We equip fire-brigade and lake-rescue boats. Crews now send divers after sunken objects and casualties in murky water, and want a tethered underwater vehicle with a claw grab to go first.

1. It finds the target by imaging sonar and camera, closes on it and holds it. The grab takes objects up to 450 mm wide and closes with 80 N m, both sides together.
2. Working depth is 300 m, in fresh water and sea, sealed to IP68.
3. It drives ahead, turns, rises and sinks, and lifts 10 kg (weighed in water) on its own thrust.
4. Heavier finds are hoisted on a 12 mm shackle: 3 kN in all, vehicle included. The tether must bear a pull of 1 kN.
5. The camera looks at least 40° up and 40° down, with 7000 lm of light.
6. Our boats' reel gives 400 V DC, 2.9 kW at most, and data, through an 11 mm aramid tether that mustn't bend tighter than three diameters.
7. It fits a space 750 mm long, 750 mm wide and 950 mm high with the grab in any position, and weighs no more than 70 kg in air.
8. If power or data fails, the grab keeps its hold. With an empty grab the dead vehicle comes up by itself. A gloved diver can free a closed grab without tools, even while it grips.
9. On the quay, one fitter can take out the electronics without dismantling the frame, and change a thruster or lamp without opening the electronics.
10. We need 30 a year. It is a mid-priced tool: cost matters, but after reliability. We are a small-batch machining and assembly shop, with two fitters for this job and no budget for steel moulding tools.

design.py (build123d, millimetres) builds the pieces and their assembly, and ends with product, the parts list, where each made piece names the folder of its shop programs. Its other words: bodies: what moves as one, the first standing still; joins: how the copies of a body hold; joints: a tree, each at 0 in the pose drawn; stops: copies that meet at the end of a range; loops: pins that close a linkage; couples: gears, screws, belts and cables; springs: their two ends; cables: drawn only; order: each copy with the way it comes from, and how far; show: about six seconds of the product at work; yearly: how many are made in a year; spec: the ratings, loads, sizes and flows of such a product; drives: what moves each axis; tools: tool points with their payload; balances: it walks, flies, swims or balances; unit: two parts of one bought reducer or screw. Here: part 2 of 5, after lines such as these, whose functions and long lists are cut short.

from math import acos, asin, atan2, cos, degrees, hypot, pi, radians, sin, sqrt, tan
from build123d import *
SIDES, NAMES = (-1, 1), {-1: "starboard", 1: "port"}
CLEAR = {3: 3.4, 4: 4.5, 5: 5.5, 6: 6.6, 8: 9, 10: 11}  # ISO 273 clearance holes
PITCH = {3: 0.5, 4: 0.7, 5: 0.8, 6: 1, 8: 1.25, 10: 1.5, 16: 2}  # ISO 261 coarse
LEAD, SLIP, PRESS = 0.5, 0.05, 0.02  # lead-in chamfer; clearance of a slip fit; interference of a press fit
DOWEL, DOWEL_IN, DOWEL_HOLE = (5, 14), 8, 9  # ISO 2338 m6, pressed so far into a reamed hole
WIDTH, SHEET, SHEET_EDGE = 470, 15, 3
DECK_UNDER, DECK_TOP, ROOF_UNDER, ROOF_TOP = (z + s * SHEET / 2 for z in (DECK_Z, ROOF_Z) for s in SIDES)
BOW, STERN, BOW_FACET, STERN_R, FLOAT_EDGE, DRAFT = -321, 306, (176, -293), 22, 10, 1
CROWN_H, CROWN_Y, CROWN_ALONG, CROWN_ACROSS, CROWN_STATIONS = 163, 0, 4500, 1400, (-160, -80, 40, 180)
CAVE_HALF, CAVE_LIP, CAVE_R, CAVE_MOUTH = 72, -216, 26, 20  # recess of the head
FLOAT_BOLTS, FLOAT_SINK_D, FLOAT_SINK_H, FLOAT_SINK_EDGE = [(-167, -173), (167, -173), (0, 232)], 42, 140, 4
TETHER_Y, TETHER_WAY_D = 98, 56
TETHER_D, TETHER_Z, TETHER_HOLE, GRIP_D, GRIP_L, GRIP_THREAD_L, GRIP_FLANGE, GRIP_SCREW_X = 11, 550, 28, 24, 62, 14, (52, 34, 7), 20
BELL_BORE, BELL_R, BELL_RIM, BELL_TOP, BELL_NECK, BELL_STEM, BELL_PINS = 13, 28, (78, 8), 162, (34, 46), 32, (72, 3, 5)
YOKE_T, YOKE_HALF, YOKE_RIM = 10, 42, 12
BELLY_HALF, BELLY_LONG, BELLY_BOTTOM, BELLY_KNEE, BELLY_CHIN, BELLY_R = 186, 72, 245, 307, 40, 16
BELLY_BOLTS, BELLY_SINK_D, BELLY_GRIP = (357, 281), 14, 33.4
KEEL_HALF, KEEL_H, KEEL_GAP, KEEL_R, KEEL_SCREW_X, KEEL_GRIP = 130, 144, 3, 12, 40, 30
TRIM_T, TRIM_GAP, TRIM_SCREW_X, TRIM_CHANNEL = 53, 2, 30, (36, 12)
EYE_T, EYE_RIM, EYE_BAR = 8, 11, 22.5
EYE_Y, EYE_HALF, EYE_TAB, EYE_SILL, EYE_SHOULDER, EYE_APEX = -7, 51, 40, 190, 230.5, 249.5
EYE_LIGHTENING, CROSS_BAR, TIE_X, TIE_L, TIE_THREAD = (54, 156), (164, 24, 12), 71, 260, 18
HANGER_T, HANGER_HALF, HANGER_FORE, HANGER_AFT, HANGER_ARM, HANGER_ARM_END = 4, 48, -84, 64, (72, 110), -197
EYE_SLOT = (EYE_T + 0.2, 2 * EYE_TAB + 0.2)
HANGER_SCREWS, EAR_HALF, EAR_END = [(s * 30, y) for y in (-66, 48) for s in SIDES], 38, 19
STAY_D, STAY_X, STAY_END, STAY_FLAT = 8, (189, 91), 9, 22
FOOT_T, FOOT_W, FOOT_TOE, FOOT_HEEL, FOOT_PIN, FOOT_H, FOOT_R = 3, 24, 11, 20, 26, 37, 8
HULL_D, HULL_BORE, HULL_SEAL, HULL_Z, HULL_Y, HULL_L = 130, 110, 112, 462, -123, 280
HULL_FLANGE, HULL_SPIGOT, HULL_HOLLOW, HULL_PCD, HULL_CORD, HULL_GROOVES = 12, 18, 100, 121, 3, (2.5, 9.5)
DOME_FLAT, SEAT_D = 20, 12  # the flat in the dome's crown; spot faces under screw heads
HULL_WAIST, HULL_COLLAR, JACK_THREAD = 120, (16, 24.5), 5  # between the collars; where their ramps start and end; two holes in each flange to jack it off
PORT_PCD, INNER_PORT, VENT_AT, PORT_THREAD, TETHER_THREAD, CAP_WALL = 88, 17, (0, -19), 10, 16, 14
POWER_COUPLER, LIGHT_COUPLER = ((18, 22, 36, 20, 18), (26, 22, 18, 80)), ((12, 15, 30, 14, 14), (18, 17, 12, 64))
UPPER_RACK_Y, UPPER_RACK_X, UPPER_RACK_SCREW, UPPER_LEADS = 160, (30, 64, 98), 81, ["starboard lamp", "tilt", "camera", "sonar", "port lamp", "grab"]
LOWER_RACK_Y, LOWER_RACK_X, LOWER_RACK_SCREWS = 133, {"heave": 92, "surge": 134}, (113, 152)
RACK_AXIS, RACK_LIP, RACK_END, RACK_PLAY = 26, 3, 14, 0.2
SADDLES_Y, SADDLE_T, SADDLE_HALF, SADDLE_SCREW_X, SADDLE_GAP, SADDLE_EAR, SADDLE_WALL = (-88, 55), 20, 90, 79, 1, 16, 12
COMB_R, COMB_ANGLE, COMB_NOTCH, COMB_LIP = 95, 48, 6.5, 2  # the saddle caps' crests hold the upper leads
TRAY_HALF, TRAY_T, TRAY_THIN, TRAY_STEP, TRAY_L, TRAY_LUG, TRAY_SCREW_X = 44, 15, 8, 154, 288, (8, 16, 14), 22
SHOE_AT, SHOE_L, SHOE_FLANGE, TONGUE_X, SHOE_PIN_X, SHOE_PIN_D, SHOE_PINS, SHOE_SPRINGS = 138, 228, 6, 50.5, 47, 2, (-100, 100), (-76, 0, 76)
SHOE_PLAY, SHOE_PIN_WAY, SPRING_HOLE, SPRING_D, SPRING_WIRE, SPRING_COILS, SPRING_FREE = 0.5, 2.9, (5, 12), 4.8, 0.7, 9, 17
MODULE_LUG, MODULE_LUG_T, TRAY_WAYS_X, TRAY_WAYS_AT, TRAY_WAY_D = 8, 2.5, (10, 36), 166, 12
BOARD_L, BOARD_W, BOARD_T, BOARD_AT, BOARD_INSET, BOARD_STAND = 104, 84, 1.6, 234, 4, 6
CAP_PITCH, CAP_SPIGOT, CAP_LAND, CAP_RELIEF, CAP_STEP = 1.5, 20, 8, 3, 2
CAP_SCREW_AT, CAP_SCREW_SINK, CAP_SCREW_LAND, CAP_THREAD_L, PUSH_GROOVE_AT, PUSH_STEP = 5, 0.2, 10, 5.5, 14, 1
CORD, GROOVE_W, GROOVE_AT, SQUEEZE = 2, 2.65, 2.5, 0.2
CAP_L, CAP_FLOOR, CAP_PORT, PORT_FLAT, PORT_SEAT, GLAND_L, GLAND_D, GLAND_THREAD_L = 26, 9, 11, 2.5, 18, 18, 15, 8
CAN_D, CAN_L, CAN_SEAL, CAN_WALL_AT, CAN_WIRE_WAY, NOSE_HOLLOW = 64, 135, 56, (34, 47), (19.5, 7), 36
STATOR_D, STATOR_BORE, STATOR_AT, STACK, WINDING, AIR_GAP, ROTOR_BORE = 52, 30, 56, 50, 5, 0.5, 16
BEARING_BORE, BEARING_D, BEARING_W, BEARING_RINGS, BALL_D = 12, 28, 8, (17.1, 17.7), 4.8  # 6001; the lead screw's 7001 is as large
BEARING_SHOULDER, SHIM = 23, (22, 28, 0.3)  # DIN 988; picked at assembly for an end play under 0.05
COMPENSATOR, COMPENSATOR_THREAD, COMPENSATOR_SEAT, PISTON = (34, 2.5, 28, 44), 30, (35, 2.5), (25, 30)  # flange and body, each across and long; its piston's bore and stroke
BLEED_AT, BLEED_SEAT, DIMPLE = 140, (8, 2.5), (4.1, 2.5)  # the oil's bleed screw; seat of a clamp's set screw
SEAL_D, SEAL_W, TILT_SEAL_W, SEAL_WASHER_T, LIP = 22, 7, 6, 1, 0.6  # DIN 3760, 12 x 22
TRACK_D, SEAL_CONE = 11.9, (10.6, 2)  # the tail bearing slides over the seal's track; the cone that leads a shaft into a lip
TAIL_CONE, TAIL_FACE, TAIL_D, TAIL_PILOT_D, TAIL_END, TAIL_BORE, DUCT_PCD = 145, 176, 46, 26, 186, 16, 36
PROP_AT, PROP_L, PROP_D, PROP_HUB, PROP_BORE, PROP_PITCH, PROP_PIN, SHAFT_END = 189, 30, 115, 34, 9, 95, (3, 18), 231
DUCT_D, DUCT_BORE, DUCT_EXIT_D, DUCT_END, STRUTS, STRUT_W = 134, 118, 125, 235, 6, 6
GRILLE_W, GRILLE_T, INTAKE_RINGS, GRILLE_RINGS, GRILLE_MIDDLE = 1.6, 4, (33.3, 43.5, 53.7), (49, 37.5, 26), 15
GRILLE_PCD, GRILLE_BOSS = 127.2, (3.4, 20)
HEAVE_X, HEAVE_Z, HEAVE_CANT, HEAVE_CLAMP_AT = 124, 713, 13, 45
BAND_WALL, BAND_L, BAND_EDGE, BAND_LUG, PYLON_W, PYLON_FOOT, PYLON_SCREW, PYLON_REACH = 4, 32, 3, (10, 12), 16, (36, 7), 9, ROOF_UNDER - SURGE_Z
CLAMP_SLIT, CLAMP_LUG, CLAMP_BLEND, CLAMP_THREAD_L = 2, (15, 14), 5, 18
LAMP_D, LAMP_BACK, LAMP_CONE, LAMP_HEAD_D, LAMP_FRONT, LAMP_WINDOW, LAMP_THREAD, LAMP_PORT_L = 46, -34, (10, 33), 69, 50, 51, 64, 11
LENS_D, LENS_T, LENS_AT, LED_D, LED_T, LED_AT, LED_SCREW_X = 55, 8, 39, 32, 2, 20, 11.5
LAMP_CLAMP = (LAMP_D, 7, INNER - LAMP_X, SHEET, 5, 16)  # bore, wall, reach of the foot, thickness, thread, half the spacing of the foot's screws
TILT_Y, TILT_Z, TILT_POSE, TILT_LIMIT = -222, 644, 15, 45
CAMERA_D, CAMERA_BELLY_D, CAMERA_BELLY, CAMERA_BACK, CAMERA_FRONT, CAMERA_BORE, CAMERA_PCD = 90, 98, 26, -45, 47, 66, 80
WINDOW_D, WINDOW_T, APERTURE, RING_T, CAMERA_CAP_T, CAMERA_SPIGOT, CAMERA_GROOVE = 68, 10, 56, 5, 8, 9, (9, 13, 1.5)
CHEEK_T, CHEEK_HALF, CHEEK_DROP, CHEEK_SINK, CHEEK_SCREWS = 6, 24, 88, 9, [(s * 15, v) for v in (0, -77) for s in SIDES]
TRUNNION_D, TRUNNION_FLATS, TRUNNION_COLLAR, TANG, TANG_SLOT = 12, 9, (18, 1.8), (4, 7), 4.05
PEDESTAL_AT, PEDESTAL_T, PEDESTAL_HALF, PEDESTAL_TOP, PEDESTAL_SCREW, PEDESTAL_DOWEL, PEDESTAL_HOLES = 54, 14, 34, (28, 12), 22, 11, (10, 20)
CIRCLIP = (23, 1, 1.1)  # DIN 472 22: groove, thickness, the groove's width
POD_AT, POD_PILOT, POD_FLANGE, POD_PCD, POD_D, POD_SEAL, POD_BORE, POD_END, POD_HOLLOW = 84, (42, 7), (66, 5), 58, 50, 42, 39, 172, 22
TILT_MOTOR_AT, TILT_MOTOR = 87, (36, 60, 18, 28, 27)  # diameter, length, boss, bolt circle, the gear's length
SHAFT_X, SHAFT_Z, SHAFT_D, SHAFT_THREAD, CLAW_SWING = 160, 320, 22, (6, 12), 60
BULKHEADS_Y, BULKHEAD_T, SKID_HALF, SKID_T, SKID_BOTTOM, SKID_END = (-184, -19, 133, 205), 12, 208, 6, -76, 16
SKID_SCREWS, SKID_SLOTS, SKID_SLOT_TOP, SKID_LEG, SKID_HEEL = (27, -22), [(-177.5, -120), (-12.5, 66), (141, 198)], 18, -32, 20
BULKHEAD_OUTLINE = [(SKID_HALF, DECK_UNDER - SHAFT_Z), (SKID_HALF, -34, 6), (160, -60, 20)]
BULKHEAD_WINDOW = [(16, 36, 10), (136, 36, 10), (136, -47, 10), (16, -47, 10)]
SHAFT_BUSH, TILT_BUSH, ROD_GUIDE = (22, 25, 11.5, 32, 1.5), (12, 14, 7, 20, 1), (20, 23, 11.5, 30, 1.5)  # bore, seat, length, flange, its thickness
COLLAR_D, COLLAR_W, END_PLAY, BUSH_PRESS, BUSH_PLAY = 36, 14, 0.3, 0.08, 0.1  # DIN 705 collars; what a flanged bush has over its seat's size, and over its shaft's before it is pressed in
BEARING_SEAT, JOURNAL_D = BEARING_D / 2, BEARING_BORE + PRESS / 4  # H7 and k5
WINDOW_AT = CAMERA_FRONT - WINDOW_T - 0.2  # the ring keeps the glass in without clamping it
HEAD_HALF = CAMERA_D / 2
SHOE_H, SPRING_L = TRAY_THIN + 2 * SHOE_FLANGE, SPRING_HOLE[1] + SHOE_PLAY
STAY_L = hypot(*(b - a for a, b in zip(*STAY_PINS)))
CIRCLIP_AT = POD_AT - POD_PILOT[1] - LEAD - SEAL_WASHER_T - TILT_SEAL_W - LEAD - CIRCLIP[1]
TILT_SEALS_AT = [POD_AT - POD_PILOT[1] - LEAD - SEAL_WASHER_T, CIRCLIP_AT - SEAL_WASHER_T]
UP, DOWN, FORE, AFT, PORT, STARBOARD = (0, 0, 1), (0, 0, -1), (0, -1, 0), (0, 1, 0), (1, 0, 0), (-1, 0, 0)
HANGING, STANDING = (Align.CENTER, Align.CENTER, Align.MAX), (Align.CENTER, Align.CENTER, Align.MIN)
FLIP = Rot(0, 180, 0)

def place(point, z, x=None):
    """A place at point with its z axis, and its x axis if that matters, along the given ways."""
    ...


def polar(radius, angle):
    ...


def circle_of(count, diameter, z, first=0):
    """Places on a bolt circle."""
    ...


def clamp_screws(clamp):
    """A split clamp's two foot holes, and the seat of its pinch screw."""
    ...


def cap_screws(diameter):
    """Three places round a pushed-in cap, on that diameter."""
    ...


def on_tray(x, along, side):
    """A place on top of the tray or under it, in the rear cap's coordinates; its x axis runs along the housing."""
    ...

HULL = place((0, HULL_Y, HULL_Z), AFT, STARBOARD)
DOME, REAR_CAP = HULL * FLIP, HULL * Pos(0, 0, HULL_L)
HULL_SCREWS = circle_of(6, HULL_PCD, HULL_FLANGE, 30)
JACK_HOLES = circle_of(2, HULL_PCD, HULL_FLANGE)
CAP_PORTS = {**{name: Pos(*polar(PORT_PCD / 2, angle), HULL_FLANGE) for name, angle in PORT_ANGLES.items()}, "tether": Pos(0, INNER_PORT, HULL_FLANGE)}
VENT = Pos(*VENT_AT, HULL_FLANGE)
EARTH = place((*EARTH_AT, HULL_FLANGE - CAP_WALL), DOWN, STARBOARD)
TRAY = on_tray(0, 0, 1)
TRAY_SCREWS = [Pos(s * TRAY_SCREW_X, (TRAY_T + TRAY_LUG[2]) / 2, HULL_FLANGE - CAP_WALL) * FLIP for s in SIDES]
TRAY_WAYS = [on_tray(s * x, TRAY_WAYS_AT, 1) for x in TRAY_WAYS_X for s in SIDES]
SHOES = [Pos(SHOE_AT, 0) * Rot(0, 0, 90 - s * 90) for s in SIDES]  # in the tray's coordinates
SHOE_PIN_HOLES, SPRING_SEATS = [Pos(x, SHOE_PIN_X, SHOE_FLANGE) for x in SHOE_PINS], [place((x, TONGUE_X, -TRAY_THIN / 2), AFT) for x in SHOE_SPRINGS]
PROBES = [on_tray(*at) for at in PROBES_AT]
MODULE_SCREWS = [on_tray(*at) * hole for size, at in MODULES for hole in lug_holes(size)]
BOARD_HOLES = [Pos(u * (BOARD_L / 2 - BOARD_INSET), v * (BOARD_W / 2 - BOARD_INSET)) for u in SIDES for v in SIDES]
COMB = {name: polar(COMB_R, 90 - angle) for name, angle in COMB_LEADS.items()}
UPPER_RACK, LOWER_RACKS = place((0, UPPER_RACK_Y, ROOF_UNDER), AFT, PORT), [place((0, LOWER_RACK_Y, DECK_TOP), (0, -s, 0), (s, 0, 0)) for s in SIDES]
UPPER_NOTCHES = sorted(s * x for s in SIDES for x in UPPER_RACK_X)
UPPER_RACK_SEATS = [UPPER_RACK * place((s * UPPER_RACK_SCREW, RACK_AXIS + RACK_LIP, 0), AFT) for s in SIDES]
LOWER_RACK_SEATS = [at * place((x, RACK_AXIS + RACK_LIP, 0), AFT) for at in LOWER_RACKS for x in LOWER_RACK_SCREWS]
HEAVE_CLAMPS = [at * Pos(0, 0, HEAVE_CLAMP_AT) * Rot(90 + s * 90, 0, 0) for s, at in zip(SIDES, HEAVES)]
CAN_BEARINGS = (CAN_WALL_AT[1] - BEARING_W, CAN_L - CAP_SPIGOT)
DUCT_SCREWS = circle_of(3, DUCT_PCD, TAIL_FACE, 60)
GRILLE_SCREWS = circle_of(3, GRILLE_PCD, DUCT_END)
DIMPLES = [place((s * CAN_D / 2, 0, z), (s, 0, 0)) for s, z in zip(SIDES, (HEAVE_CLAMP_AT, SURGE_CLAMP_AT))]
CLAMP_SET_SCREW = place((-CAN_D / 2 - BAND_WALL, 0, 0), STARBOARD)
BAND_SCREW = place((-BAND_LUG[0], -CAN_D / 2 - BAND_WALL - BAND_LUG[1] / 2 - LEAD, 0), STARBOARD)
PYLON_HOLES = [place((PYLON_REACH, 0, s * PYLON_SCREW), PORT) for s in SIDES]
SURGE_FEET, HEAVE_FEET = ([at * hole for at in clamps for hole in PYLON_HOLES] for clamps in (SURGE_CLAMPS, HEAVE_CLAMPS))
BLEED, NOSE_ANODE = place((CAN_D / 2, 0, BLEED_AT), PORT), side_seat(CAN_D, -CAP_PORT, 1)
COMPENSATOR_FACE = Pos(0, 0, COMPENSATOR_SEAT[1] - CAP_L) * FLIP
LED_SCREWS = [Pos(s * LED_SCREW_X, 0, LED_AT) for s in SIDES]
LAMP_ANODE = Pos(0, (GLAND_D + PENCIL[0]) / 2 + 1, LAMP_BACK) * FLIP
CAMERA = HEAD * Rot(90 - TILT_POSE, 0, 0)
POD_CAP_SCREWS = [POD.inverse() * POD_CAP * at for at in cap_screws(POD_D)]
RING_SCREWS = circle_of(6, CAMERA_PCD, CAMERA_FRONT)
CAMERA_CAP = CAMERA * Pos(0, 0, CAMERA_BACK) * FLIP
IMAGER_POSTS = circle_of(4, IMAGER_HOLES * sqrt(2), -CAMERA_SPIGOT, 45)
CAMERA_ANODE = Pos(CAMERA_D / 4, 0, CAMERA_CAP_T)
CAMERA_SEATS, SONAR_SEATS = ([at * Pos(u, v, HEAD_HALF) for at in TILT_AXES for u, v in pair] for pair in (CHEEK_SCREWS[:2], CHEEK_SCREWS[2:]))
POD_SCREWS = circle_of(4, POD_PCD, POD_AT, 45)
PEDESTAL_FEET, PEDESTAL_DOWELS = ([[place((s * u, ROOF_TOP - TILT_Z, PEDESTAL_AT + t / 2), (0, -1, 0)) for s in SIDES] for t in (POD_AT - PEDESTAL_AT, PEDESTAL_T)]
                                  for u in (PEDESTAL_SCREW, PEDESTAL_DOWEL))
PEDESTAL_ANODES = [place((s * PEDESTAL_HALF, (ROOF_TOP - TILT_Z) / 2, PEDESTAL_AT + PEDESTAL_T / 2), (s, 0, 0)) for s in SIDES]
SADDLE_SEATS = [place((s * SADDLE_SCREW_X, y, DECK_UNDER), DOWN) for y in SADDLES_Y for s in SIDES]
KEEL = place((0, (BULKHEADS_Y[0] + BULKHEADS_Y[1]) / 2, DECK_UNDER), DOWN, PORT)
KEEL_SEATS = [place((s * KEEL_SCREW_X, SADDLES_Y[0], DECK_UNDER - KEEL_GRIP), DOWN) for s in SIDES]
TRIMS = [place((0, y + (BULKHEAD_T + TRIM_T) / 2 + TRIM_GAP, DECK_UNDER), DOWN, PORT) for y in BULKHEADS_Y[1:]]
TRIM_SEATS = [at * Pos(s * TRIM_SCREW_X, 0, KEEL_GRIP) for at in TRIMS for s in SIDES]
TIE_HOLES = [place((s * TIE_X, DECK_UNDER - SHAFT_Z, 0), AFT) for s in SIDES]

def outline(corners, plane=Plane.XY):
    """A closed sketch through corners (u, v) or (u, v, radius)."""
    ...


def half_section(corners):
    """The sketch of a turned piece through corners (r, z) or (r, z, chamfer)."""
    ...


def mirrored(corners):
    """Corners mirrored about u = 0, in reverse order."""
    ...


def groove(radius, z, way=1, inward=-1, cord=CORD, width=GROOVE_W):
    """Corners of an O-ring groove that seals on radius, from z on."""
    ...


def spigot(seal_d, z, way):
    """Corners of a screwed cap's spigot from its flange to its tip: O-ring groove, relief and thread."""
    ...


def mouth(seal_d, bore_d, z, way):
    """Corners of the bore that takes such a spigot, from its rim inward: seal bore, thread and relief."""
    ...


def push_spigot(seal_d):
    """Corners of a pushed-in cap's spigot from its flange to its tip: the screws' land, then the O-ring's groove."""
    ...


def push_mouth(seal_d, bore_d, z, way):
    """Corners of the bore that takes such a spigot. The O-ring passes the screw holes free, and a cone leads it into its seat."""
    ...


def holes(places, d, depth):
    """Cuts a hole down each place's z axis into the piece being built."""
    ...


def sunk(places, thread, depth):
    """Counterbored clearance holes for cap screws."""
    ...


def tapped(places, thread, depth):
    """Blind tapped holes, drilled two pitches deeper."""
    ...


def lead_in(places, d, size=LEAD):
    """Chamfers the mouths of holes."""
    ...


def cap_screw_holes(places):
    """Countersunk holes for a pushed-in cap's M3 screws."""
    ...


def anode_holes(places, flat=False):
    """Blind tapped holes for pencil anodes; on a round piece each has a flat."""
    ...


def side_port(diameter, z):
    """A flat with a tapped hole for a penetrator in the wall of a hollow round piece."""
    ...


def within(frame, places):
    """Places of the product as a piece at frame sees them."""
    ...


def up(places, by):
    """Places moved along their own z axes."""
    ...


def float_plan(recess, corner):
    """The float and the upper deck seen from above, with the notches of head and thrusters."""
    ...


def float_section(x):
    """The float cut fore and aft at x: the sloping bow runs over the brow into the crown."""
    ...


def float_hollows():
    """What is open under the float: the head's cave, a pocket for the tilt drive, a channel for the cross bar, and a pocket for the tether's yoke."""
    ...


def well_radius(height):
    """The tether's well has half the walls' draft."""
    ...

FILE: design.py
def make_float():
    """Crowned both ways, with a sloping bow."""
    high = CROWN_H + SHEET
    with BuildPart() as block:
        extrude(float_plan(CAVE_LIP, CAVE_R), high)
        draft(block.faces().filter_by(lambda f: abs(f.normal_at().Z) < 0.05), Plane.XY, DRAFT)
        loft([float_section(WIDTH * k / 4) for k in range(-2, 3)], mode=Mode.INTERSECT)
        walls = block.faces().filter_by(lambda f: abs(f.normal_at().Z) < 0.05)
        fillet([e for f in walls for e in f.edges() if min(v.Z for v in e.vertices()) > 1], FLOAT_EDGE)
        add(float_hollows(), mode=Mode.SUBTRACT)
        with BuildSketch():
            with Locations((0, EYE_Y)):
                SlotCenterToCenter(2 * EYE_HALF, EYE_T + 1, rotation=90)
        extrude(amount=high, taper=-DRAFT / 2, mode=Mode.SUBTRACT)
        with Locations((0, TETHER_Y)):
            Cone(well_radius(0), well_radius(high), high, align=STANDING, mode=Mode.SUBTRACT)
        with Locations((0, TETHER_Y, BELL_TOP - BELL_RIM[1])):
            Cone(BELL_RIM[0] / 2 + 0.2, BELL_RIM[0] / 2 + LEAD, 2 * BELL_RIM[1], align=STANDING, mode=Mode.SUBTRACT)
        with Locations(*[(x, y, FLOAT_SINK_H) for x, y in FLOAT_BOLTS]):
            Cone(FLOAT_SINK_D / 2, FLOAT_SINK_D / 2 + 1, high - FLOAT_SINK_H, align=STANDING, mode=Mode.SUBTRACT)
        fillet(block.edges(Select.LAST).filter_by(GeomType.BSPLINE), FLOAT_SINK_EDGE)
        holes([Pos(x, y, high) for x, y in FLOAT_BOLTS], CLEAR[8], high)
    return block.part


def make_belly_block():
    top, knee, bottom = (z - SHAFT_Z for z in (DECK_UNDER, BELLY_KNEE, BELLY_BOTTOM))
    lean = BELLY_LONG * tan(radians(DRAFT))
    side = [(0, top), (-BELLY_LONG, top - lean), (-BELLY_LONG, knee, 30), (BELLY_CHIN - BELLY_LONG, bottom + lean / 2, 24), (0, bottom)]
    with BuildPart() as block:
        extrude(outline(side, Plane.YZ), BELLY_HALF, both=True)
        draft(block.faces().filter_by(Axis.X), Plane.XZ, DRAFT)
        fillet(block.edges().filter_by(lambda e: abs(e.center().X) > BELLY_HALF - 2 and e.center().Y < -1 and e.center().Z < top - 2), BELLY_R)
        bolts = [place((0, -BELLY_LONG, z - SHAFT_Z), FORE) for z in BELLY_BOLTS]
        holes(bolts, CLEAR[6], BELLY_LONG)
        holes(bolts, BELLY_SINK_D, BELLY_LONG - BELLY_GRIP)
    return block.part


def under_deck(long):
    """A block of foam that hangs under the lower deck, between the claw shafts."""
    with BuildPart() as block:
        with BuildSketch():
            RectangleRounded(2 * KEEL_HALF, long, KEEL_R + 4)
        extrude(amount=KEEL_H, taper=DRAFT)
        fillet(block.edges().group_by(Axis.Z)[-1], KEEL_R)
    return block.part


def foam_screw_holes(seats):
    """Holes for the screws of such a block, with wells for their washers."""
    holes(up(seats, KEEL_H - KEEL_GRIP), CLEAR[6], KEEL_H)
    holes(up(seats, KEEL_H - KEEL_GRIP), BELLY_SINK_D, KEEL_H - KEEL_GRIP)


def make_keel_block():
    """Fills the skid's front bay."""
    with BuildPart() as block:
        add(under_deck(BULKHEADS_Y[1] - BULKHEADS_Y[0] - BULKHEAD_T - 2 * KEEL_GAP))
        foam_screw_holes(within(KEEL, KEEL_SEATS))
        holes(within(KEEL, up(SADDLE_SEATS[:2], KEEL_H)), BELLY_SINK_D, KEEL_H)
    return block.part


def make_trim_block():
    """One lies behind each of the three rear bulkheads."""
    wide, deep = TRIM_CHANNEL
    with BuildPart() as block:
        add(under_deck(TRIM_T))
        with BuildSketch():
            with Locations((0, TRIM_T / 2)):
                RectangleRounded(wide, 2 * deep, 4)
        extrude(amount=KEEL_H, taper=-DRAFT, mode=Mode.SUBTRACT)
        foam_screw_holes(within(TRIMS[0], TRIM_SEATS[:2]))
    return block.part


def make_lifting_eye():
    rim, inner = [(EYE_TAB, -HANGER_T), (EYE_TAB, 0), (EYE_HALF, 0), (EYE_HALF, EYE_SHOULDER, 14)], EYE_HALF - EYE_RIM
    window, lightening = [(inner, EYE_SILL, 6), (inner, EYE_SHOULDER - EYE_BAR + 6, 10)], [(inner, z, 12) for z in EYE_LIGHTENING]
    with BuildPart() as eye:
        extrude(outline([*rim, (0, EYE_APEX, 40), *mirrored(rim)]), EYE_T / 2, both=True)
        for opening in ([*window, (0, EYE_APEX - EYE_BAR, 45), *mirrored(window)], lightening + mirrored(lightening)):
            extrude(outline(opening), EYE_T, both=True, mode=Mode.SUBTRACT)
        with Locations((BULKHEADS_Y[1] - EYE_Y, SHEET)):
            Box(CROSS_BAR[2] + 0.6, CROSS_BAR[1] + 0.6, EYE_T, align=(Align.CENTER, Align.MIN, Align.CENTER), mode=Mode.SUBTRACT)
    return eye.part


def make_cross_bar():
    """Lies on the upper deck, through the eye."""
    long, high, thick = CROSS_BAR
    half = [(long / 2, 0), (long / 2, high, 5)]
    with BuildPart() as bar:
        extrude(outline(half + mirrored(half)), thick / 2, both=True)
        holes([place((s * TIE_X, high, 0), AFT) for s in SIDES], 6, high)
    return bar.part


def yoke_holes():
    """Where the hanger plate's two rear screws and the two rear tie rods enter the tether's yoke."""
    return [*HANGER_SCREWS[2:], *((s * TIE_X, BULKHEADS_Y[2]) for s in SIDES)]


def yoke_plan(gap=0):
    side, rim, fore, aft = YOKE_HALF + gap, YOKE_RIM + gap, HANGER_SCREWS[2][1], BULKHEADS_Y[2]
    half = [(side, fore - rim, 8), (side, aft - rim, 16), (TIE_X + rim, aft - rim, 8), (TIE_X + rim, aft + rim, 8)]
    return half + mirrored(half)


def make_tether_yoke():
    """Lies on the upper deck, under the well. It leads the tether's pull through two tie rods to the skid, and through two screws to the eye's hanger plate.."""
    with BuildPart() as yoke:
        with BuildSketch():
            add(outline(yoke_plan()))
            with Locations((0, EYE_Y)):
                SlotCenterToCenter(2 * EYE_HALF, EYE_T + 4, rotation=90, mode=Mode.SUBTRACT)
        extrude(amount=YOKE_T)
        holes([Pos(0, TETHER_Y, YOKE_T)], TETHER_HOLE, YOKE_T)
        holes([Pos(x, y, YOKE_T) for x, y in (*yoke_holes(), *((s * GRIP_SCREW_X, TETHER_Y) for s in SIDES))], 6, YOKE_T)
    return yoke.part


def make_fairlead():
    """Threaded on the tether before its termination is potted. A pin spanner screws it onto that, until its rim lies in the float.."""
    bore, rim, stem, crest, (neck, waist) = BELL_BORE / 2, BELL_RIM[0] / 2, BELL_STEM / 2, GRIP_D / 2, BELL_NECK
    seat, foot, relief = BELL_TOP - BELL_RIM[1], YOKE_T + GRIP_L - GRIP_THREAD_L, YOKE_T + GRIP_L + CAP_RELIEF
    plug = round(well_radius(BELL_TOP - neck) - 0.1, 1)
    with BuildPart() as bell:
        revolve(half_section([(crest, foot), (stem, foot, 1), (stem, BELL_TOP - waist), (plug, BELL_TOP - neck), (plug, seat), (rim, seat), (rim, BELL_TOP, 1), (bore, BELL_TOP),
                              (bore, relief), (crest + 0.2, relief), (crest + 0.2, relief - CAP_RELIEF), (crest, relief - CAP_RELIEF)]), Axis.Z)
        fillet(bell.edges().group_by(Axis.Z)[-1].sort_by(SortBy.RADIUS)[0], BELL_R)
        holes(circle_of(2, BELL_PINS[0], BELL_TOP), *BELL_PINS[1:])
    return bell.part


def ear_line():
    """The port ear's outer face in the xz plane, from the hanger's top: its sharp corner, the way down it."""
    foot = (HEAVE_CLAMPS[1] * Pos(PYLON_REACH, 0, 0)).position
    down = (ROOF_UNDER - foot.Z) / cos(radians(HEAVE_CANT))
    return Vector(foot.X - down * sin(radians(HEAVE_CANT)), 0), Vector(polar(1, HEAVE_CANT - 90)), down


def hanger_plan(ear_to):
    """The hanger plate's outline, with its ears out to ear_to."""
    half = [(HANGER_ARM[0], HANGER_FORE, 10), (HANGER_ARM[0], HANGER_ARM_END, 8), (HANGER_ARM[1], HANGER_ARM_END, 8), (HANGER_ARM[1], HANGER_FORE, 30),
            (HANGER_HALF, -EAR_HALF - 14, 8), (HANGER_HALF, -EAR_HALF, 4), (ear_to, -EAR_HALF), (ear_to, EAR_HALF), (HANGER_HALF, EAR_HALF, 8), (HANGER_HALF, HANGER_AFT, 10)]
    return half + mirrored(half)


def hanger_holes():
    """Where the screws of the plate and of the stays' feet, and the tie rods, pass."""
    return [*HANGER_SCREWS, *((s * x, y) for s in SIDES for x, y in zip((STAY_X[1], TIE_X), BULKHEADS_Y))]


def make_hanger_plate():
    """Keeps the eye upright, and carries the stays and, on two bent ears, the upright thrusters.."""
    corner, way, down = ear_line()
    back, start = Vector(way.Y, -way.X) * HANGER_T, HANGER_HALF + 16
    inner, end = corner + Vector(-HANGER_T * tan(radians(45 - HEAVE_CANT / 2)), -HANGER_T), corner + way * (down + EAR_END)
    ear = [(start, 0), (corner.X, 0, 2 * HANGER_T), (end.X, end.Y), ((end + back).X, (end + back).Y), (inner.X, inner.Y, HANGER_T), (start, -HANGER_T)]
    with BuildPart() as plate:
        extrude(outline(hanger_plan(start)), -HANGER_T)
        for section in (ear, mirrored(ear)):
            extrude(outline(section, Plane.XZ), EAR_HALF, both=True)
        with Locations((0, EYE_Y)):
            Box(*EYE_SLOT, 4 * HANGER_T, mode=Mode.SUBTRACT)
        holes([Pos(x, y) for x, y in hanger_holes()], CLEAR[6], HANGER_T)
        holes(within(Pos(0, 0, ROOF_UNDER), up(HEAVE_FEET, HANGER_T)), CLEAR[6], HANGER_T)
    return plate.part


def make_stay_foot():
    back = FOOT_HEEL + FOOT_T
    section = [(-FOOT_TOE, 0), (back, 0, 2 * FOOT_T), (back, FOOT_H), (FOOT_HEEL, FOOT_H), (FOOT_HEEL, FOOT_T, FOOT_T), (-FOOT_TOE, FOOT_T)]
    with BuildPart() as foot:
        extrude(outline(section, Plane.YZ), FOOT_W / 2, both=True)
        fillet(foot.edges().filter_by(lambda e: abs(e.length - FOOT_T) < 0.01), FOOT_R)
        holes([Pos(0, 0, FOOT_T), place((0, back, FOOT_PIN), AFT)], CLEAR[6], FOOT_T)
    return foot.part


def make_stay():
    """A rod with both ends pressed flat."""
    flat, taper = STAY_FLAT, 1.2 * STAY_D
    with BuildPart() as stay:
        extrude(Plane.YZ.offset(flat + taper - STAY_END) * Face(Wire.make_circle(STAY_D / 2)), STAY_L - 2 * (flat + taper - STAY_END))
        for end, way in ((-STAY_END, 1), (STAY_L + STAY_END, -1)):
            with BuildSketch(Plane.YZ.offset(end + way * flat)) as paddle:
                SlotOverall(1.96 * STAY_D, 0.4 * STAY_D)
            with BuildSketch(Plane.YZ.offset(end + way * (flat + taper))):
                Circle(STAY_D / 2)
            loft()
            extrude(paddle.sketch, -way * flat)
        holes([Pos(x, 0, STAY_D) for x in (0, STAY_L)], CLEAR[6], 2 * STAY_D)
    return stay.part


def make_lamp_clamp():
    bore, wall, reach, thick, thread, half = LAMP_CLAMP
    ring, (lug_half, lug_out), (feet, pinch) = bore / 2 + wall, CLAMP_LUG, clamp_screws(LAMP_CLAMP)
    with BuildPart() as part:
        with BuildSketch() as sketch:
            Circle(ring)
            Rectangle(reach, 2 * (half + thread + 2), align=(Align.MIN, Align.CENTER))
            Rectangle(2 * lug_half, ring + lug_out, align=(Align.CENTER, Align.MAX))
            fillet(sketch.vertices().filter_by(lambda v: abs(hypot(v.X, v.Y) - ring) < 0.01 and abs(v.Y) > 1), CLAMP_BLEND)
            Circle(bore / 2, mode=Mode.SUBTRACT)
            Rectangle(CLAMP_SLIT, 2 * ring, align=(Align.CENTER, Align.MAX), mode=Mode.SUBTRACT)
        extrude(amount=thick / 2, both=True)
        tapped(feet, thread, min(CLAMP_THREAD_L, reach - bore / 2 - 1))
        holes([pinch], thread, 2 * lug_half)
        holes([pinch], CLEAR[thread], lug_half)
    return part.part


def band_outline():
    """The thruster clamp's outline: band, pinch lug, pylon and foot."""
    ring, (lug_half, lug_out), (foot, high) = CAN_D / 2 + BAND_WALL, BAND_LUG, PYLON_FOOT
    half = [(0, PYLON_W / 2), (PYLON_REACH - high, PYLON_W / 2, CLAMP_BLEND), (PYLON_REACH - high, foot / 2), (PYLON_REACH, foot / 2)]
    with BuildSketch() as sketch:
        Circle(ring)
        add(outline(half + [(c[0], -c[1], *c[2:]) for c in reversed(half)]))
        Rectangle(2 * lug_half, ring + lug_out, align=(Align.CENTER, Align.MAX))
        fillet(sketch.vertices().filter_by(lambda v: abs(hypot(v.X, v.Y) - ring) < 0.01), CLAMP_BLEND)
    return sketch.sketch


def make_thruster_clamp():
    """Its edges are rounded for the jet. A set screw enters a dimple in the can: it clocks the thruster, and bonds the clamp to its anode."""
    with BuildPart() as clamp:
        extrude(band_outline(), BAND_L / 2, both=True)
        fillet(clamp.edges().filter_by(Plane.XY), BAND_EDGE)
        Cylinder(CAN_D / 2, BAND_L, mode=Mode.SUBTRACT)
        Box(CLAMP_SLIT, CAN_D, BAND_L, align=(Align.CENTER, Align.MAX, Align.CENTER), mode=Mode.SUBTRACT)
        tapped(PYLON_HOLES, 6, CLAMP_THREAD_L)
        holes([BAND_SCREW], 5, 2 * BAND_LUG[0])
        holes([BAND_SCREW], CLEAR[5], BAND_LUG[0])
        holes([CLAMP_SET_SCREW], 4, 2 * BAND_WALL)
    return clamp.part


# ================================================================ pressure housing
def make_hull_tube():
    """A collar with a seal bore and six tapped holes at each end. It stays in its saddles: with the couplers parted and the tether unplugged, rear cap and tray are jacked out astern."""
    deep = HULL_SPIGOT + 2
    end = [(HULL_BORE / 2, deep, 0.8), (HULL_SEAL / 2, deep), (HULL_SEAL / 2, 0, 1), (HULL_D / 2, 0, LEAD), (HULL_D / 2, HULL_COLLAR[0]), (HULL_WAIST / 2, HULL_COLLAR[1])]
    with BuildPart() as tube:
        revolve(half_section(end + [(c[0], HULL_L - c[1], *c[2:]) for c in reversed(end)]), Axis.Z)
        tapped(within(HULL, [cap * at for cap in (DOME, REAR_CAP) for at in up(HULL_SCREWS, -HULL_FLANGE)]), 4, 10)
    return tube.part


def hull_plug():
    """Corners of an end cap from its flange to the tip of its spigot, with two O-ring grooves."""
    land = (HULL_SEAL - SLIP) / 2
    grooves = [c for z in HULL_GROOVES for c in groove(HULL_SEAL / 2, -z, -1, cord=HULL_CORD, width=4)]
    return [(HULL_D / 2, 0, LEAD), (land, 0), *grooves, (land, -HULL_SPIGOT, 1), (HULL_HOLLOW / 2, -HULL_SPIGOT, LEAD)]


def make_dome():
    outer, inner, flat = HULL_D / 2, HULL_HOLLOW / 2, DOME_FLAT
    crown = HULL_FLANGE + sqrt(inner ** 2 - flat ** 2)
    with BuildPart() as dome:
        revolve(half_section([(outer, HULL_FLANGE), *hull_plug(), (inner, HULL_FLANGE)]), Axis.Z)
        with BuildSketch(Plane.XZ) as shell:
            with BuildLine():
                RadiusArc((0, HULL_FLANGE + outer), (outer, HULL_FLANGE), outer)
                Line((outer, HULL_FLANGE), (inner, HULL_FLANGE))
                RadiusArc((inner, HULL_FLANGE), (flat, crown), -inner)
                Polyline((flat, crown), (0, crown), (0, HULL_FLANGE + outer))
            make_face()
        revolve(shell.sketch, Axis.Z)
        holes(HULL_SCREWS, CLEAR[4], HULL_FLANGE)
        holes(JACK_HOLES, JACK_THREAD, HULL_FLANGE)
        holes(up(HULL_SCREWS + JACK_HOLES, outer), SEAT_D, outer)
    return dome.part


def make_rear_cap():
    """Between services the housing's two anodes sit in its jacking holes."""
    floor = HULL_FLANGE - CAP_WALL
    with BuildPart() as cap:
        revolve(half_section([(0, HULL_FLANGE), (HULL_D / 2, HULL_FLANGE, LEAD), *hull_plug(), (HULL_HOLLOW / 2, floor), (0, floor)]), Axis.Z)
        holes(HULL_SCREWS, CLEAR[4], HULL_FLANGE)
        holes([*CAP_PORTS.values(), VENT], PORT_THREAD, CAP_WALL)
        holes([CAP_PORTS["tether"]], TETHER_THREAD, CAP_WALL)
        holes(JACK_HOLES, JACK_THREAD, HULL_FLANGE)
        tapped([EARTH], 4, 8)
        tapped(TRAY_SCREWS, 5, 9.5)
    return cap.part


def make_saddle():
    base = DECK_TOP - HULL_Z
    with BuildPart() as saddle:
        extrude(outline([(-SADDLE_HALF, base), (SADDLE_HALF, base), (SADDLE_HALF, -SADDLE_GAP, 3), (-SADDLE_HALF, -SADDLE_GAP, 3)]), SADDLE_T / 2, both=True)
        Cylinder(HULL_WAIST / 2, SADDLE_T, mode=Mode.SUBTRACT)
        tapped([place((s * SADDLE_SCREW_X, v, 0), (0, way, 0)) for s in SIDES for v, way in ((base, -1), (-SADDLE_GAP, 1))], 6, CLAMP_THREAD_L)
    return saddle.part


def saddle_arch():
    """The saddle cap's outline, with the crest of its comb."""
    ring, crest = HULL_WAIST / 2 + SADDLE_WALL, COMB_R + COMB_LIP
    with BuildSketch() as arch:
        Circle(crest)
        add(outline([(0, 0), polar(2 * crest, 90 - COMB_ANGLE), polar(2 * crest, 90 + COMB_ANGLE)]), mode=Mode.INTERSECT)
        Circle(ring)
        RectangleRounded(2 * SADDLE_HALF, 2 * (SADDLE_GAP + SADDLE_EAR), 3)
        Circle(HULL_WAIST / 2, mode=Mode.SUBTRACT)
        split(bisect_by=Plane((0, SADDLE_GAP, 0), z_dir=AFT))
        fillet(arch.vertices().filter_by(lambda v: min(abs(hypot(v.X, v.Y) - r) for r in (ring, crest)) < 0.01 and abs(v.X) > 1), 5)
    return arch.sketch


def make_saddle_cap():
    """The upper leads snap into the notches of its crest."""
    with BuildPart() as cap:
        extrude(saddle_arch(), SADDLE_T / 2, both=True)
        holes([Pos(x, y, SADDLE_T / 2) for x, y in COMB.values()], COMB_NOTCH, SADDLE_T)
        seats = [place((s * SADDLE_SCREW_X, SADDLE_GAP + SADDLE_EAR, 0), AFT) for s in SIDES]
        holes(seats, CLEAR[6], SADDLE_EAR)
        holes(up(seats, COMB_R), SEAT_D, COMB_R)
    return cap.part


def rack(start, end, notches, neck, seats, gap=()):
    """A strip on edge, into whose notches the couplers' necks snap."""
    high = RACK_AXIS + RACK_LIP
    with BuildPart() as strip:
        extrude(outline([(start, 0), (end, 0), (end, high, 3), *gap, (start, high, 3)]), SHEET / 2, both=True)
        holes([Pos(x, RACK_AXIS, SHEET / 2) for x in notches], neck + RACK_PLAY, SHEET)
        holes(seats, CLEAR[6], high)
    return strip.part


def make_upper_rack():
    """Hangs clear over the rear cap's way out."""
    end, gap = UPPER_RACK_X[-1] + RACK_END, [(TETHER_D / 2 + 2, RACK_AXIS + RACK_LIP, 3), (TETHER_D / 2 + 2, ROOF_UNDER - TETHER_Z - TETHER_D / 2 - 2, 7)]
    return rack(-end, end, UPPER_NOTCHES, LIGHT_COUPLER[0][0], within(UPPER_RACK, UPPER_RACK_SEATS), gap + mirrored(gap))


def make_lower_rack():
    notches = list(LOWER_RACK_X.values())
    return rack(notches[0] - RACK_END, LOWER_RACK_SCREWS[-1] + RACK_END, notches, POWER_COUPLER[0][0], within(LOWER_RACKS[0], LOWER_RACK_SEATS[:2]))


def tray_plan():
    """The tray from above, with a tongue on each edge."""
    (start, end), out = (SHOE_AT + s * SHOE_L / 2 for s in SIDES), TONGUE_X - TRAY_HALF
    half = [(0, TRAY_HALF), (start - out, TRAY_HALF, 11), (start, TONGUE_X), (end, TONGUE_X), (end + out, TRAY_HALF, 11), (TRAY_L, TRAY_HALF)]
    return half + [(c[0], -c[1], *c[2:]) for c in reversed(half)]

def make_tray():
    """Carries the electronics. It leads their heat into the water through two shoes on the tube's wall, and through its end on the rear cap, all on heat paste.
    At full thrust their 180 W raise it 20 K at most, or some 30 K in still water and on a poor film."""
    screws = within(TRAY, up(MODULE_SCREWS, -MODULE_LUG_T) + PROBES + [on_tray(0, BOARD_AT, -1) * at for at in BOARD_HOLES])
    with BuildPart() as tray:
        extrude(outline(tray_plan()), -TRAY_THIN)
        Box(TRAY_STEP, 2 * TRAY_HALF, TRAY_T, align=(Align.MIN, Align.CENTER, Align.MAX))
        with Locations(*[(0, s * TRAY_SCREW_X, 0) for s in SIDES]):
            Box(*TRAY_LUG, align=(Align.MIN, Align.CENTER, Align.MIN))
        holes(within(TRAY, up(TRAY_SCREWS, TRAY_LUG[0])), CLEAR[5], TRAY_LUG[0])
        tapped([at for at in screws if at.position.X < TRAY_STEP], 3, 5)
        holes([at for at in screws if at.position.X > TRAY_STEP], 3, TRAY_THIN)
        holes(within(TRAY, TRAY_WAYS), TRAY_WAY_D, TRAY_THIN)
        holes([shoe * at for shoe in SHOES for at in SHOE_PIN_HOLES], SHOE_PIN_WAY, SHOE_H)
        holes([shoe * at for shoe in SHOES for at in SPRING_SEATS], *SPRING_HOLE)
    return tray.part


def make_heat_shoe():
    """A channel whose back has the curve of the tube's bore. Three springs press it there with 45 N, and two pins keep it on the tray when that is drawn."""
    with BuildPart() as shoe:
        with BuildSketch(Plane.YZ):
            with Locations((TRAY_HALF + SHOE_PLAY, -TRAY_THIN / 2)):
                Rectangle(SHOE_H, SHOE_H, align=(Align.MIN, Align.CENTER))
                Rectangle(TONGUE_X - TRAY_HALF, TRAY_THIN + SLIP, align=(Align.MIN, Align.CENTER), mode=Mode.SUBTRACT)
            with Locations((0, -TRAY_T / 2)):
                Circle((HULL_BORE - SLIP) / 2, mode=Mode.INTERSECT)
        extrude(amount=SHOE_L / 2, both=True)
        holes(SHOE_PIN_HOLES, SHOE_PIN_D, SHOE_H)
    return shoe.part


def make_controller_board():
    with BuildPart() as board:
        Box(BOARD_L, BOARD_W, BOARD_T, align=STANDING)
        holes(up(BOARD_HOLES, BOARD_T), 3.2, BOARD_T)
    return board.part


# ================================================================ thruster
def make_thruster_can():
    (wall_from, wall_to), stator = CAN_WALL_AT, (STATOR_D + SLIP) / 2
    seat = [(stator, STATOR_AT), (stator - 1.5, STATOR_AT), (stator - 1.5, wall_to), (BEARING_SEAT, wall_to, LEAD), (BEARING_SEAT, CAN_BEARINGS[0]),
            (BEARING_SHOULDER / 2, CAN_BEARINGS[0]), (BEARING_SHOULDER / 2, wall_from), (stator, wall_from)]
    with BuildPart() as can:
        revolve(half_section([(CAN_D / 2, 0, LEAD), (CAN_D / 2, CAN_L, LEAD), *mouth(CAN_SEAL, 2 * stator, CAN_L, -1), *seat,
                              *reversed(push_mouth(CAN_SEAL, 2 * stator, 0, 1))]), Axis.Z)
        cap_screw_holes(cap_screws(CAN_D))
        holes([Pos(CAN_WIRE_WAY[0], 0, wall_to)], CAN_WIRE_WAY[1], wall_to - wall_from)
        holes(DIMPLES, *DIMPLE)
    return can.part


def port_cap(diameter, seal_d, hollow):
    """A hollow cap with a penetrator's port in its side. It goes in without turning, so the lead's cores are not wrung."""
    with BuildPart() as cap:
        revolve(half_section([(0, -CAP_L), (diameter / 2, -CAP_L, 5), (diameter / 2, 0, LEAD), *push_spigot(seal_d), (hollow / 2, CAP_SPIGOT, LEAD),
                              (hollow / 2, CAP_FLOOR - CAP_L), (0, CAP_FLOOR - CAP_L)]), Axis.Z)
        side_port(diameter, -CAP_PORT)
        tapped(cap_screws(seal_d + PUSH_STEP), 3, CAP_THREAD_L)
    return cap.part


def make_thruster_nose():
    """Holds the compensator, whose spring keeps the can's 90 cm3 of oil 0.3 bar over the sea. A 60 K swing takes 4 of its 15 cm3."""
    with BuildPart() as nose:
        add(port_cap(CAN_D, CAN_SEAL, NOSE_HOLLOW))
        holes([COMPENSATOR_FACE], COMPENSATOR_THREAD, CAP_FLOOR)
        holes(up([COMPENSATOR_FACE], COMPENSATOR_SEAT[1]), *COMPENSATOR_SEAT)
        anode_holes([NOSE_ANODE], flat=True)
    return nose.part


def make_thruster_tail():
    """The can is evacuated, filled with oil and topped up through the bleed screw's hole."""
    seat, seal, bore = CAN_BEARINGS[1] + BEARING_W + SHIM[2], TAIL_END - SEAL_W - 0.5, TAIL_BORE / 2
    outside = [(TAIL_PILOT_D / 2, TAIL_END, LEAD), (TAIL_PILOT_D / 2, TAIL_FACE), (TAIL_D / 2, TAIL_FACE), (CAN_D / 2, TAIL_CONE), (CAN_D / 2, CAN_L, LEAD)]
    inside = [(BEARING_D / 2, CAN_BEARINGS[1], LEAD), (BEARING_D / 2, seat), (BEARING_SHOULDER / 2, seat), (BEARING_SHOULDER / 2, seat + 2), (bore, seat + 2),
              (bore, seal), (SEAL_D / 2, seal), (SEAL_D / 2, TAIL_END, LEAD)]
    with BuildPart() as tail:
        revolve(half_section(outside + spigot(CAN_SEAL, CAN_L, -1) + inside), Axis.Z)
        tapped(DUCT_SCREWS, 4, 9)
        holes([BLEED], *BLEED_SEAT)
        holes([BLEED], 4, BLEED_SEAT[1] + 8)
        holes([BLEED], 4 - PITCH[4], CAN_D / 2)
    return tail.part


def shaft_profile(stock=0):
    """The thruster's shaft as turned, with stock for grinding on its journals and on the seal's track."""
    journal, track, rotor, prop, nut = JOURNAL_D / 2 + stock, TRACK_D / 2 + stock, (ROTOR_BORE - SLIP) / 2, (PROP_BORE - SLIP) / 2, PROP_AT + PROP_L
    collar, seat = (STATOR_AT + STACK, CAN_BEARINGS[1] - END_PLAY), CAN_BEARINGS[1] + BEARING_W
    return [(0, CAN_BEARINGS[0]), (journal, CAN_BEARINGS[0], LEAD), (journal, CAN_WALL_AT[1]), (rotor, CAN_WALL_AT[1], LEAD), (rotor, collar[0]), (rotor + 1.5, collar[0]),
            (rotor + 1.5, collar[1]), (rotor, collar[1]), (rotor, CAN_BEARINGS[1]), (journal, CAN_BEARINGS[1]), (journal, seat), (track, seat + 1), (track, PROP_AT - SEAL_CONE[1]),
            (SEAL_CONE[0] / 2, PROP_AT), (prop, PROP_AT), (prop, nut - 3, 0.3), (3.1, nut - 3), (3.1, nut - 1), (4, nut - 1), (4, SHAFT_END, 0.8), (0, SHAFT_END)]


def make_thruster_shaft():
    with BuildPart() as shaft:
        revolve(half_section(shaft_profile()), Axis.Z)
        holes([place((PROP_BORE, 0, PROP_AT + PROP_PIN[0]), PORT)], PROP_PIN[0], 2 * PROP_BORE)
    return shaft.part


def make_duct():
    """A nozzle on struts, printed standing on its inlet. Rings between the struts keep fingers out, and three bosses take the grille of the other end."""
    outer, inner, hub = DUCT_D / 2, DUCT_BORE / 2, TAIL_END - TAIL_FACE
    foil = [(inner + 4, TAIL_FACE), (outer, TAIL_FACE), (outer, TAIL_FACE + 14, 60), (DUCT_EXIT_D / 2, DUCT_END), (inner + 1, DUCT_END), (inner, PROP_AT + PROP_L, 100),
            (inner, PROP_AT + 2, 30)]
    with BuildPart() as duct:
        revolve(outline(foil, Plane.XZ), Axis.Z)
        with Locations((0, 0, TAIL_FACE)):
            Cylinder(TAIL_D / 2 + 1, hub, align=STANDING)
        with Locations((0, 0, TAIL_FACE)), PolarLocations(0, STRUTS):
            Box(outer - 2, STRUT_W, hub, align=(Align.MIN, Align.CENTER, Align.MIN))
        half, top = GRILLE_W / 2, TAIL_FACE + GRILLE_T
        for radius in INTAKE_RINGS:
            revolve(half_section([(radius - half, TAIL_FACE), (radius + half, TAIL_FACE), (radius + half, top), (radius - half, top)]), Axis.Z)
        with Locations(*GRILLE_SCREWS):
            Cylinder(*GRILLE_BOSS, align=HANGING)
        holes([Pos(0, 0, TAIL_END)], TAIL_PILOT_D + 0.4, hub)
        sunk(up(DUCT_SCREWS, hub), 4, hub)
        tapped(GRILLE_SCREWS, 3, 10)
    return duct.part


def make_duct_grille():
    """Closes the duct behind the propeller; printed flat."""
    half = GRILLE_W / 2
    with BuildPart() as grille:
        with BuildSketch(Plane.XY.offset(DUCT_END)):
            Circle(DUCT_D / 2)
            Circle(DUCT_BORE / 2 + 1, mode=Mode.SUBTRACT)
            for radius in GRILLE_RINGS:  # from the outside in
                Circle(radius + half)
                Circle(radius - half, mode=Mode.SUBTRACT)
            Circle(GRILLE_MIDDLE)
            with PolarLocations(0, STRUTS):
                Rectangle(DUCT_BORE / 2 + 2, GRILLE_W, align=(Align.MIN, Align.CENTER))
        extrude(amount=GRILLE_T)
        holes(up(GRILLE_SCREWS, GRILLE_T), CLEAR[3], GRILLE_T)
    return grille.part


# ================================================================ lamp
def make_lamp_body():
    crest, thread_at, rim = LAMP_THREAD / 2, LAMP_CONE[1] + 3, LENS_AT + LENS_T
    outside = [(LAMP_D / 2, LAMP_BACK, 2), (LAMP_D / 2, LAMP_CONE[0]), (LAMP_HEAD_D / 2, LAMP_CONE[1] - 3), (LAMP_HEAD_D / 2, LAMP_CONE[1], LEAD),
               (crest - 1.1, LAMP_CONE[1]), (crest - 1.1, thread_at), (crest, thread_at), (crest, rim - 0.5, 1)]
    inside = [(LENS_D / 2, rim - 0.5, LEAD), *groove(LENS_D / 2, LENS_AT + 4.5, -1, inward=1), (LENS_D / 2, LENS_AT), (LAMP_WINDOW / 2, LENS_AT),
              (LED_D / 2 + 1, LED_AT + LED_T), (LED_D / 2 + 1, LED_AT), (4.25, LED_AT), (4.25, LAMP_BACK + LAMP_PORT_L), (PORT_THREAD / 2, LAMP_BACK + LAMP_PORT_L), (PORT_THREAD / 2, LAMP_BACK)]
    with BuildPart() as body:
        revolve(half_section(outside + inside), Axis.Z)
        tapped(LED_SCREWS, 3, 7)
        anode_holes([LAMP_ANODE])
    return body.part


def make_lamp_bezel():
    crest, rim, start = LAMP_THREAD / 2, LENS_AT + LENS_T, LAMP_CONE[1]
    with BuildPart() as bezel:
        revolve(half_section([(LAMP_HEAD_D / 2, start, LEAD), (LAMP_HEAD_D / 2, LAMP_FRONT, 2), (LAMP_WINDOW / 2, LAMP_FRONT, 1.5), (LAMP_WINDOW / 2, rim),
                              (crest + 0.2, rim), (crest + 0.2, rim - CAP_RELIEF), (crest, rim - CAP_RELIEF), (crest, start)]), Axis.Z)
    return bezel.part


# ================================================================ head and tilt drive
def make_camera_body():
    rim, belly, seat, (start, end, deep) = CAMERA_D / 2, CAMERA_BELLY_D / 2, WINDOW_AT, CAMERA_GROOVE
    outside = [(rim, CAMERA_BACK, LEAD), (rim, -CAMERA_BELLY), (belly, -CAMERA_BELLY, 2), (belly, start), (belly - deep, start), (belly - deep, end), (belly, end),
               (belly, CAMERA_BELLY, 2), (rim, CAMERA_BELLY), (rim, CAMERA_FRONT, LEAD)]
    inside = [(WINDOW_D / 2, CAMERA_FRONT, LEAD), *groove(WINDOW_D / 2, seat + 6, -1, inward=1), (WINDOW_D / 2, seat), (APERTURE / 2, seat), (APERTURE / 2, seat - 7),
              (CAMERA_BORE / 2, seat - 7), (CAMERA_BORE / 2, CAMERA_BACK, 0.8)]
    with BuildPart() as body:
        revolve(half_section(outside + inside), Axis.Z)
        with Locations(*[place((s * HEAD_HALF, 0, 0), (s, 0, 0)) for s in SIDES]):
            Box(CAMERA_D, CAMERA_D, belly - rim, align=STANDING, mode=Mode.SUBTRACT)
        tapped(RING_SCREWS + within(CAMERA, [CAMERA_CAP * at for at in up(RING_SCREWS, -CAMERA_FRONT)]), 4, 9.5)
        tapped(within(CAMERA, CAMERA_SEATS), 4, 7.5)
    return body.part


def make_window_ring():
    with BuildPart() as ring:
        revolve(half_section([(APERTURE / 2, 0), (CAMERA_D / 2, 0), (CAMERA_D / 2, RING_T, LEAD), (APERTURE / 2, RING_T, 1)]), Axis.Z)
        holes(up(RING_SCREWS, RING_T - CAMERA_FRONT), CLEAR[4], RING_T)
    return ring.part


def make_camera_cap():
    land = (CAMERA_BORE - SLIP) / 2
    with BuildPart() as cap:
        revolve(half_section([(PORT_THREAD / 2, CAMERA_CAP_T), (CAMERA_D / 2, CAMERA_CAP_T, LEAD), (CAMERA_D / 2, 0, LEAD), (land, 0), *groove(CAMERA_BORE / 2, -GROOVE_AT, -1),
                              (land, -CAMERA_SPIGOT, 1), (PORT_THREAD / 2, -CAMERA_SPIGOT)]), Axis.Z)
        holes(up(RING_SCREWS, CAMERA_CAP_T - CAMERA_FRONT), CLEAR[4], CAMERA_CAP_T)
        tapped([at * FLIP for at in IMAGER_POSTS], 3, 7.5)
        anode_holes([CAMERA_ANODE])
    return cap.part


def make_cheek():
    """Hangs the sonar under the camera, and takes a trunnion's flats."""
    with BuildPart() as cheek:
        extrude(outline([(-CHEEK_HALF, CHEEK_HALF - 4, 18), (-CHEEK_HALF, -CHEEK_DROP, 8), (CHEEK_HALF, -CHEEK_DROP, 8), (CHEEK_HALF, CHEEK_HALF - 4, 18)]), CHEEK_T)
        with BuildSketch():
            RectangleRounded(TRUNNION_FLATS, TRUNNION_D, 2.1)
        extrude(amount=CHEEK_T, mode=Mode.SUBTRACT)
        with Locations(*[(u, v, CHEEK_T) for u, v in CHEEK_SCREWS]):
            CounterSinkHole(CLEAR[4] / 2, CHEEK_SINK / 2, counter_sink_angle=90)
    return cheek.part


def trunnion(end, slotted):
    start, journal = HEAD_HALF + LEAD, (TRUNNION_D - SLIP) / 2
    collar = HEAD_HALF + CHEEK_T, HEAD_HALF + CHEEK_T + TRUNNION_COLLAR[1]
    neck = end - TANG[1] - LEAD  # the slotted end is thinner than the seals' lips, and a cone follows it
    tip = [(journal, neck - SEAL_CONE[1]), (SEAL_CONE[0] / 2, neck), (SEAL_CONE[0] / 2, end, LEAD)] if slotted else [(journal, end, LEAD)]
    with BuildPart() as pin:
        revolve(half_section([(0, start), (journal, start, LEAD), (journal, collar[0]), (TRUNNION_COLLAR[0] / 2, collar[0]), (TRUNNION_COLLAR[0] / 2, collar[1]),
                              (journal, collar[1]), *tip, (0, end)]), Axis.Z)
        with Locations(*[(s * (TRUNNION_FLATS - SLIP + TRUNNION_D) / 2, 0, collar[0]) for s in SIDES]):
            Box(TRUNNION_D, TRUNNION_D, CHEEK_T, align=HANGING, mode=Mode.SUBTRACT)
        if slotted:
            with Locations((0, 0, end)):
                Box(TANG_SLOT, TRUNNION_D, TANG[1], align=HANGING, mode=Mode.SUBTRACT)
    return pin.part


def make_drive_trunnion():
    return trunnion(TILT_MOTOR_AT - 2.5, True)


def make_idle_trunnion():
    return trunnion(PEDESTAL_AT + PEDESTAL_T - 2, False)


def pedestal(driven):
    base, thick = ROOF_TOP - TILT_Z, POD_AT - PEDESTAL_AT if driven else PEDESTAL_T
    half = [(PEDESTAL_HALF, base), (PEDESTAL_HALF, PEDESTAL_TOP[not driven], 14)]
    with BuildPart() as block:
        extrude(outline(half + mirrored(half), Plane.XY.offset(PEDESTAL_AT)), thick)
        holes([Pos(0, 0, PEDESTAL_AT + thick)], TILT_BUSH[1], thick)
        lead_in([Pos(0, 0, PEDESTAL_AT) * FLIP], TILT_BUSH[1])
        tapped(PEDESTAL_FEET[not driven], 6, 14)
        holes(PEDESTAL_DOWELS[not driven], DOWEL[0], DOWEL_HOLE)
        anode_holes([PEDESTAL_ANODES[not driven]])
        if driven:
            floor = POD_AT - POD_PILOT[1] - 0.2
            holes([Pos(0, 0, POD_AT)], POD_PILOT[0], POD_AT - floor)
            holes([Pos(0, 0, floor)], SEAL_D, floor - TILT_SEALS_AT[1] + TILT_SEAL_W)
            holes([Pos(0, 0, CIRCLIP_AT + CIRCLIP[2])], CIRCLIP[0], CIRCLIP[2])
            lead_in([Pos(0, 0, POD_AT)], POD_PILOT[0], 1)
            lead_in([Pos(0, 0, floor)], SEAL_D)
            tapped(POD_SCREWS, 4, 9)
        else:
            tapped([place((-PEDESTAL_HALF, base + v, PEDESTAL_AT + thick / 2), STARBOARD) for v in PEDESTAL_HOLES], 4, 6)
    return block.part


def make_drive_pedestal():
    return pedestal(True)


def make_idle_pedestal():
    return pedestal(False)


def make_tilt_pod():
    nose, land, flange = POD_AT - POD_PILOT[1], (POD_PILOT[0] - SLIP) / 2, POD_AT + POD_FLANGE[1]
    outside = [(land, nose, LEAD), *groove(POD_PILOT[0] / 2, nose + 2), (land, POD_AT), (POD_FLANGE[0] / 2, POD_AT, LEAD), (POD_FLANGE[0] / 2, flange, LEAD),
               (POD_D / 2, flange), (POD_D / 2, POD_END, LEAD)]
    inside = [(POD_BORE / 2, TILT_MOTOR_AT), ((TILT_MOTOR[2] + 0.1) / 2, TILT_MOTOR_AT), ((TILT_MOTOR[2] + 0.1) / 2, nose)]
    with BuildPart() as pod:
        revolve(half_section(outside + push_mouth(POD_SEAL, POD_BORE, POD_END, -1) + inside), Axis.Z)
        cap_screw_holes(POD_CAP_SCREWS)
        holes(up(POD_SCREWS, POD_FLANGE[1]), CLEAR[4], POD_FLANGE[1])
        sunk([at * FLIP for at in circle_of(4, TILT_MOTOR[3], nose, 45)], 3, TILT_MOTOR_AT - nose)
    return pod.part


def make_pod_cap():
    return port_cap(POD_D, POD_SEAL, POD_HOLLOW)


# ================================================================ grab
def skid_screws(side):
    """Where the screws of a skid side enter a bulkhead."""
    return [place((side * SKID_HALF, v, 0), (side, 0, 0)) for v in SKID_SCREWS]


def skid_dowel(side):
    """Where a dowel, midway between those screws, lines the bulkhead up with the others."""
    return place((side * SKID_HALF, sum(SKID_SCREWS) / 2, 0), (side, 0, 0))


def make_bulkhead():
    with BuildPart() as plate:
        extrude(outline(BULKHEAD_OUTLINE + mirrored(BULKHEAD_OUTLINE)), BULKHEAD_T / 2, both=True)
        for window in (BULKHEAD_WINDOW, mirrored(BULKHEAD_WINDOW)):
            extrude(outline(window), BULKHEAD_T, both=True, mode=Mode.SUBTRACT)
        holes([Pos(s * SHAFT_X, 0, BULKHEAD_T / 2) for s in SIDES], SHAFT_BUSH[1], BULKHEAD_T)
        lead_in([Pos(s * SHAFT_X, 0, -BULKHEAD_T / 2) * FLIP for s in SIDES], SHAFT_BUSH[1])
        holes([skid_dowel(s) for s in SIDES], DOWEL[0], DOWEL_HOLE)
        holes([Pos(0, z - SHAFT_Z, BULKHEAD_T / 2) for z in BELLY_BOLTS], 6, BULKHEAD_T)
        tapped([at for s in SIDES for at in skid_screws(s)], 6, 12)
        tapped([place((s * STAY_X[0], DECK_UNDER - SHAFT_Z, 0), AFT) for s in SIDES], 6, 15)
        holes(TIE_HOLES, CLEAR[6], DECK_UNDER - SHAFT_Z)
        lead_in(TIE_HOLES, CLEAR[6], (CLEAR[8] - CLEAR[6]) / 2)
    return plate.part
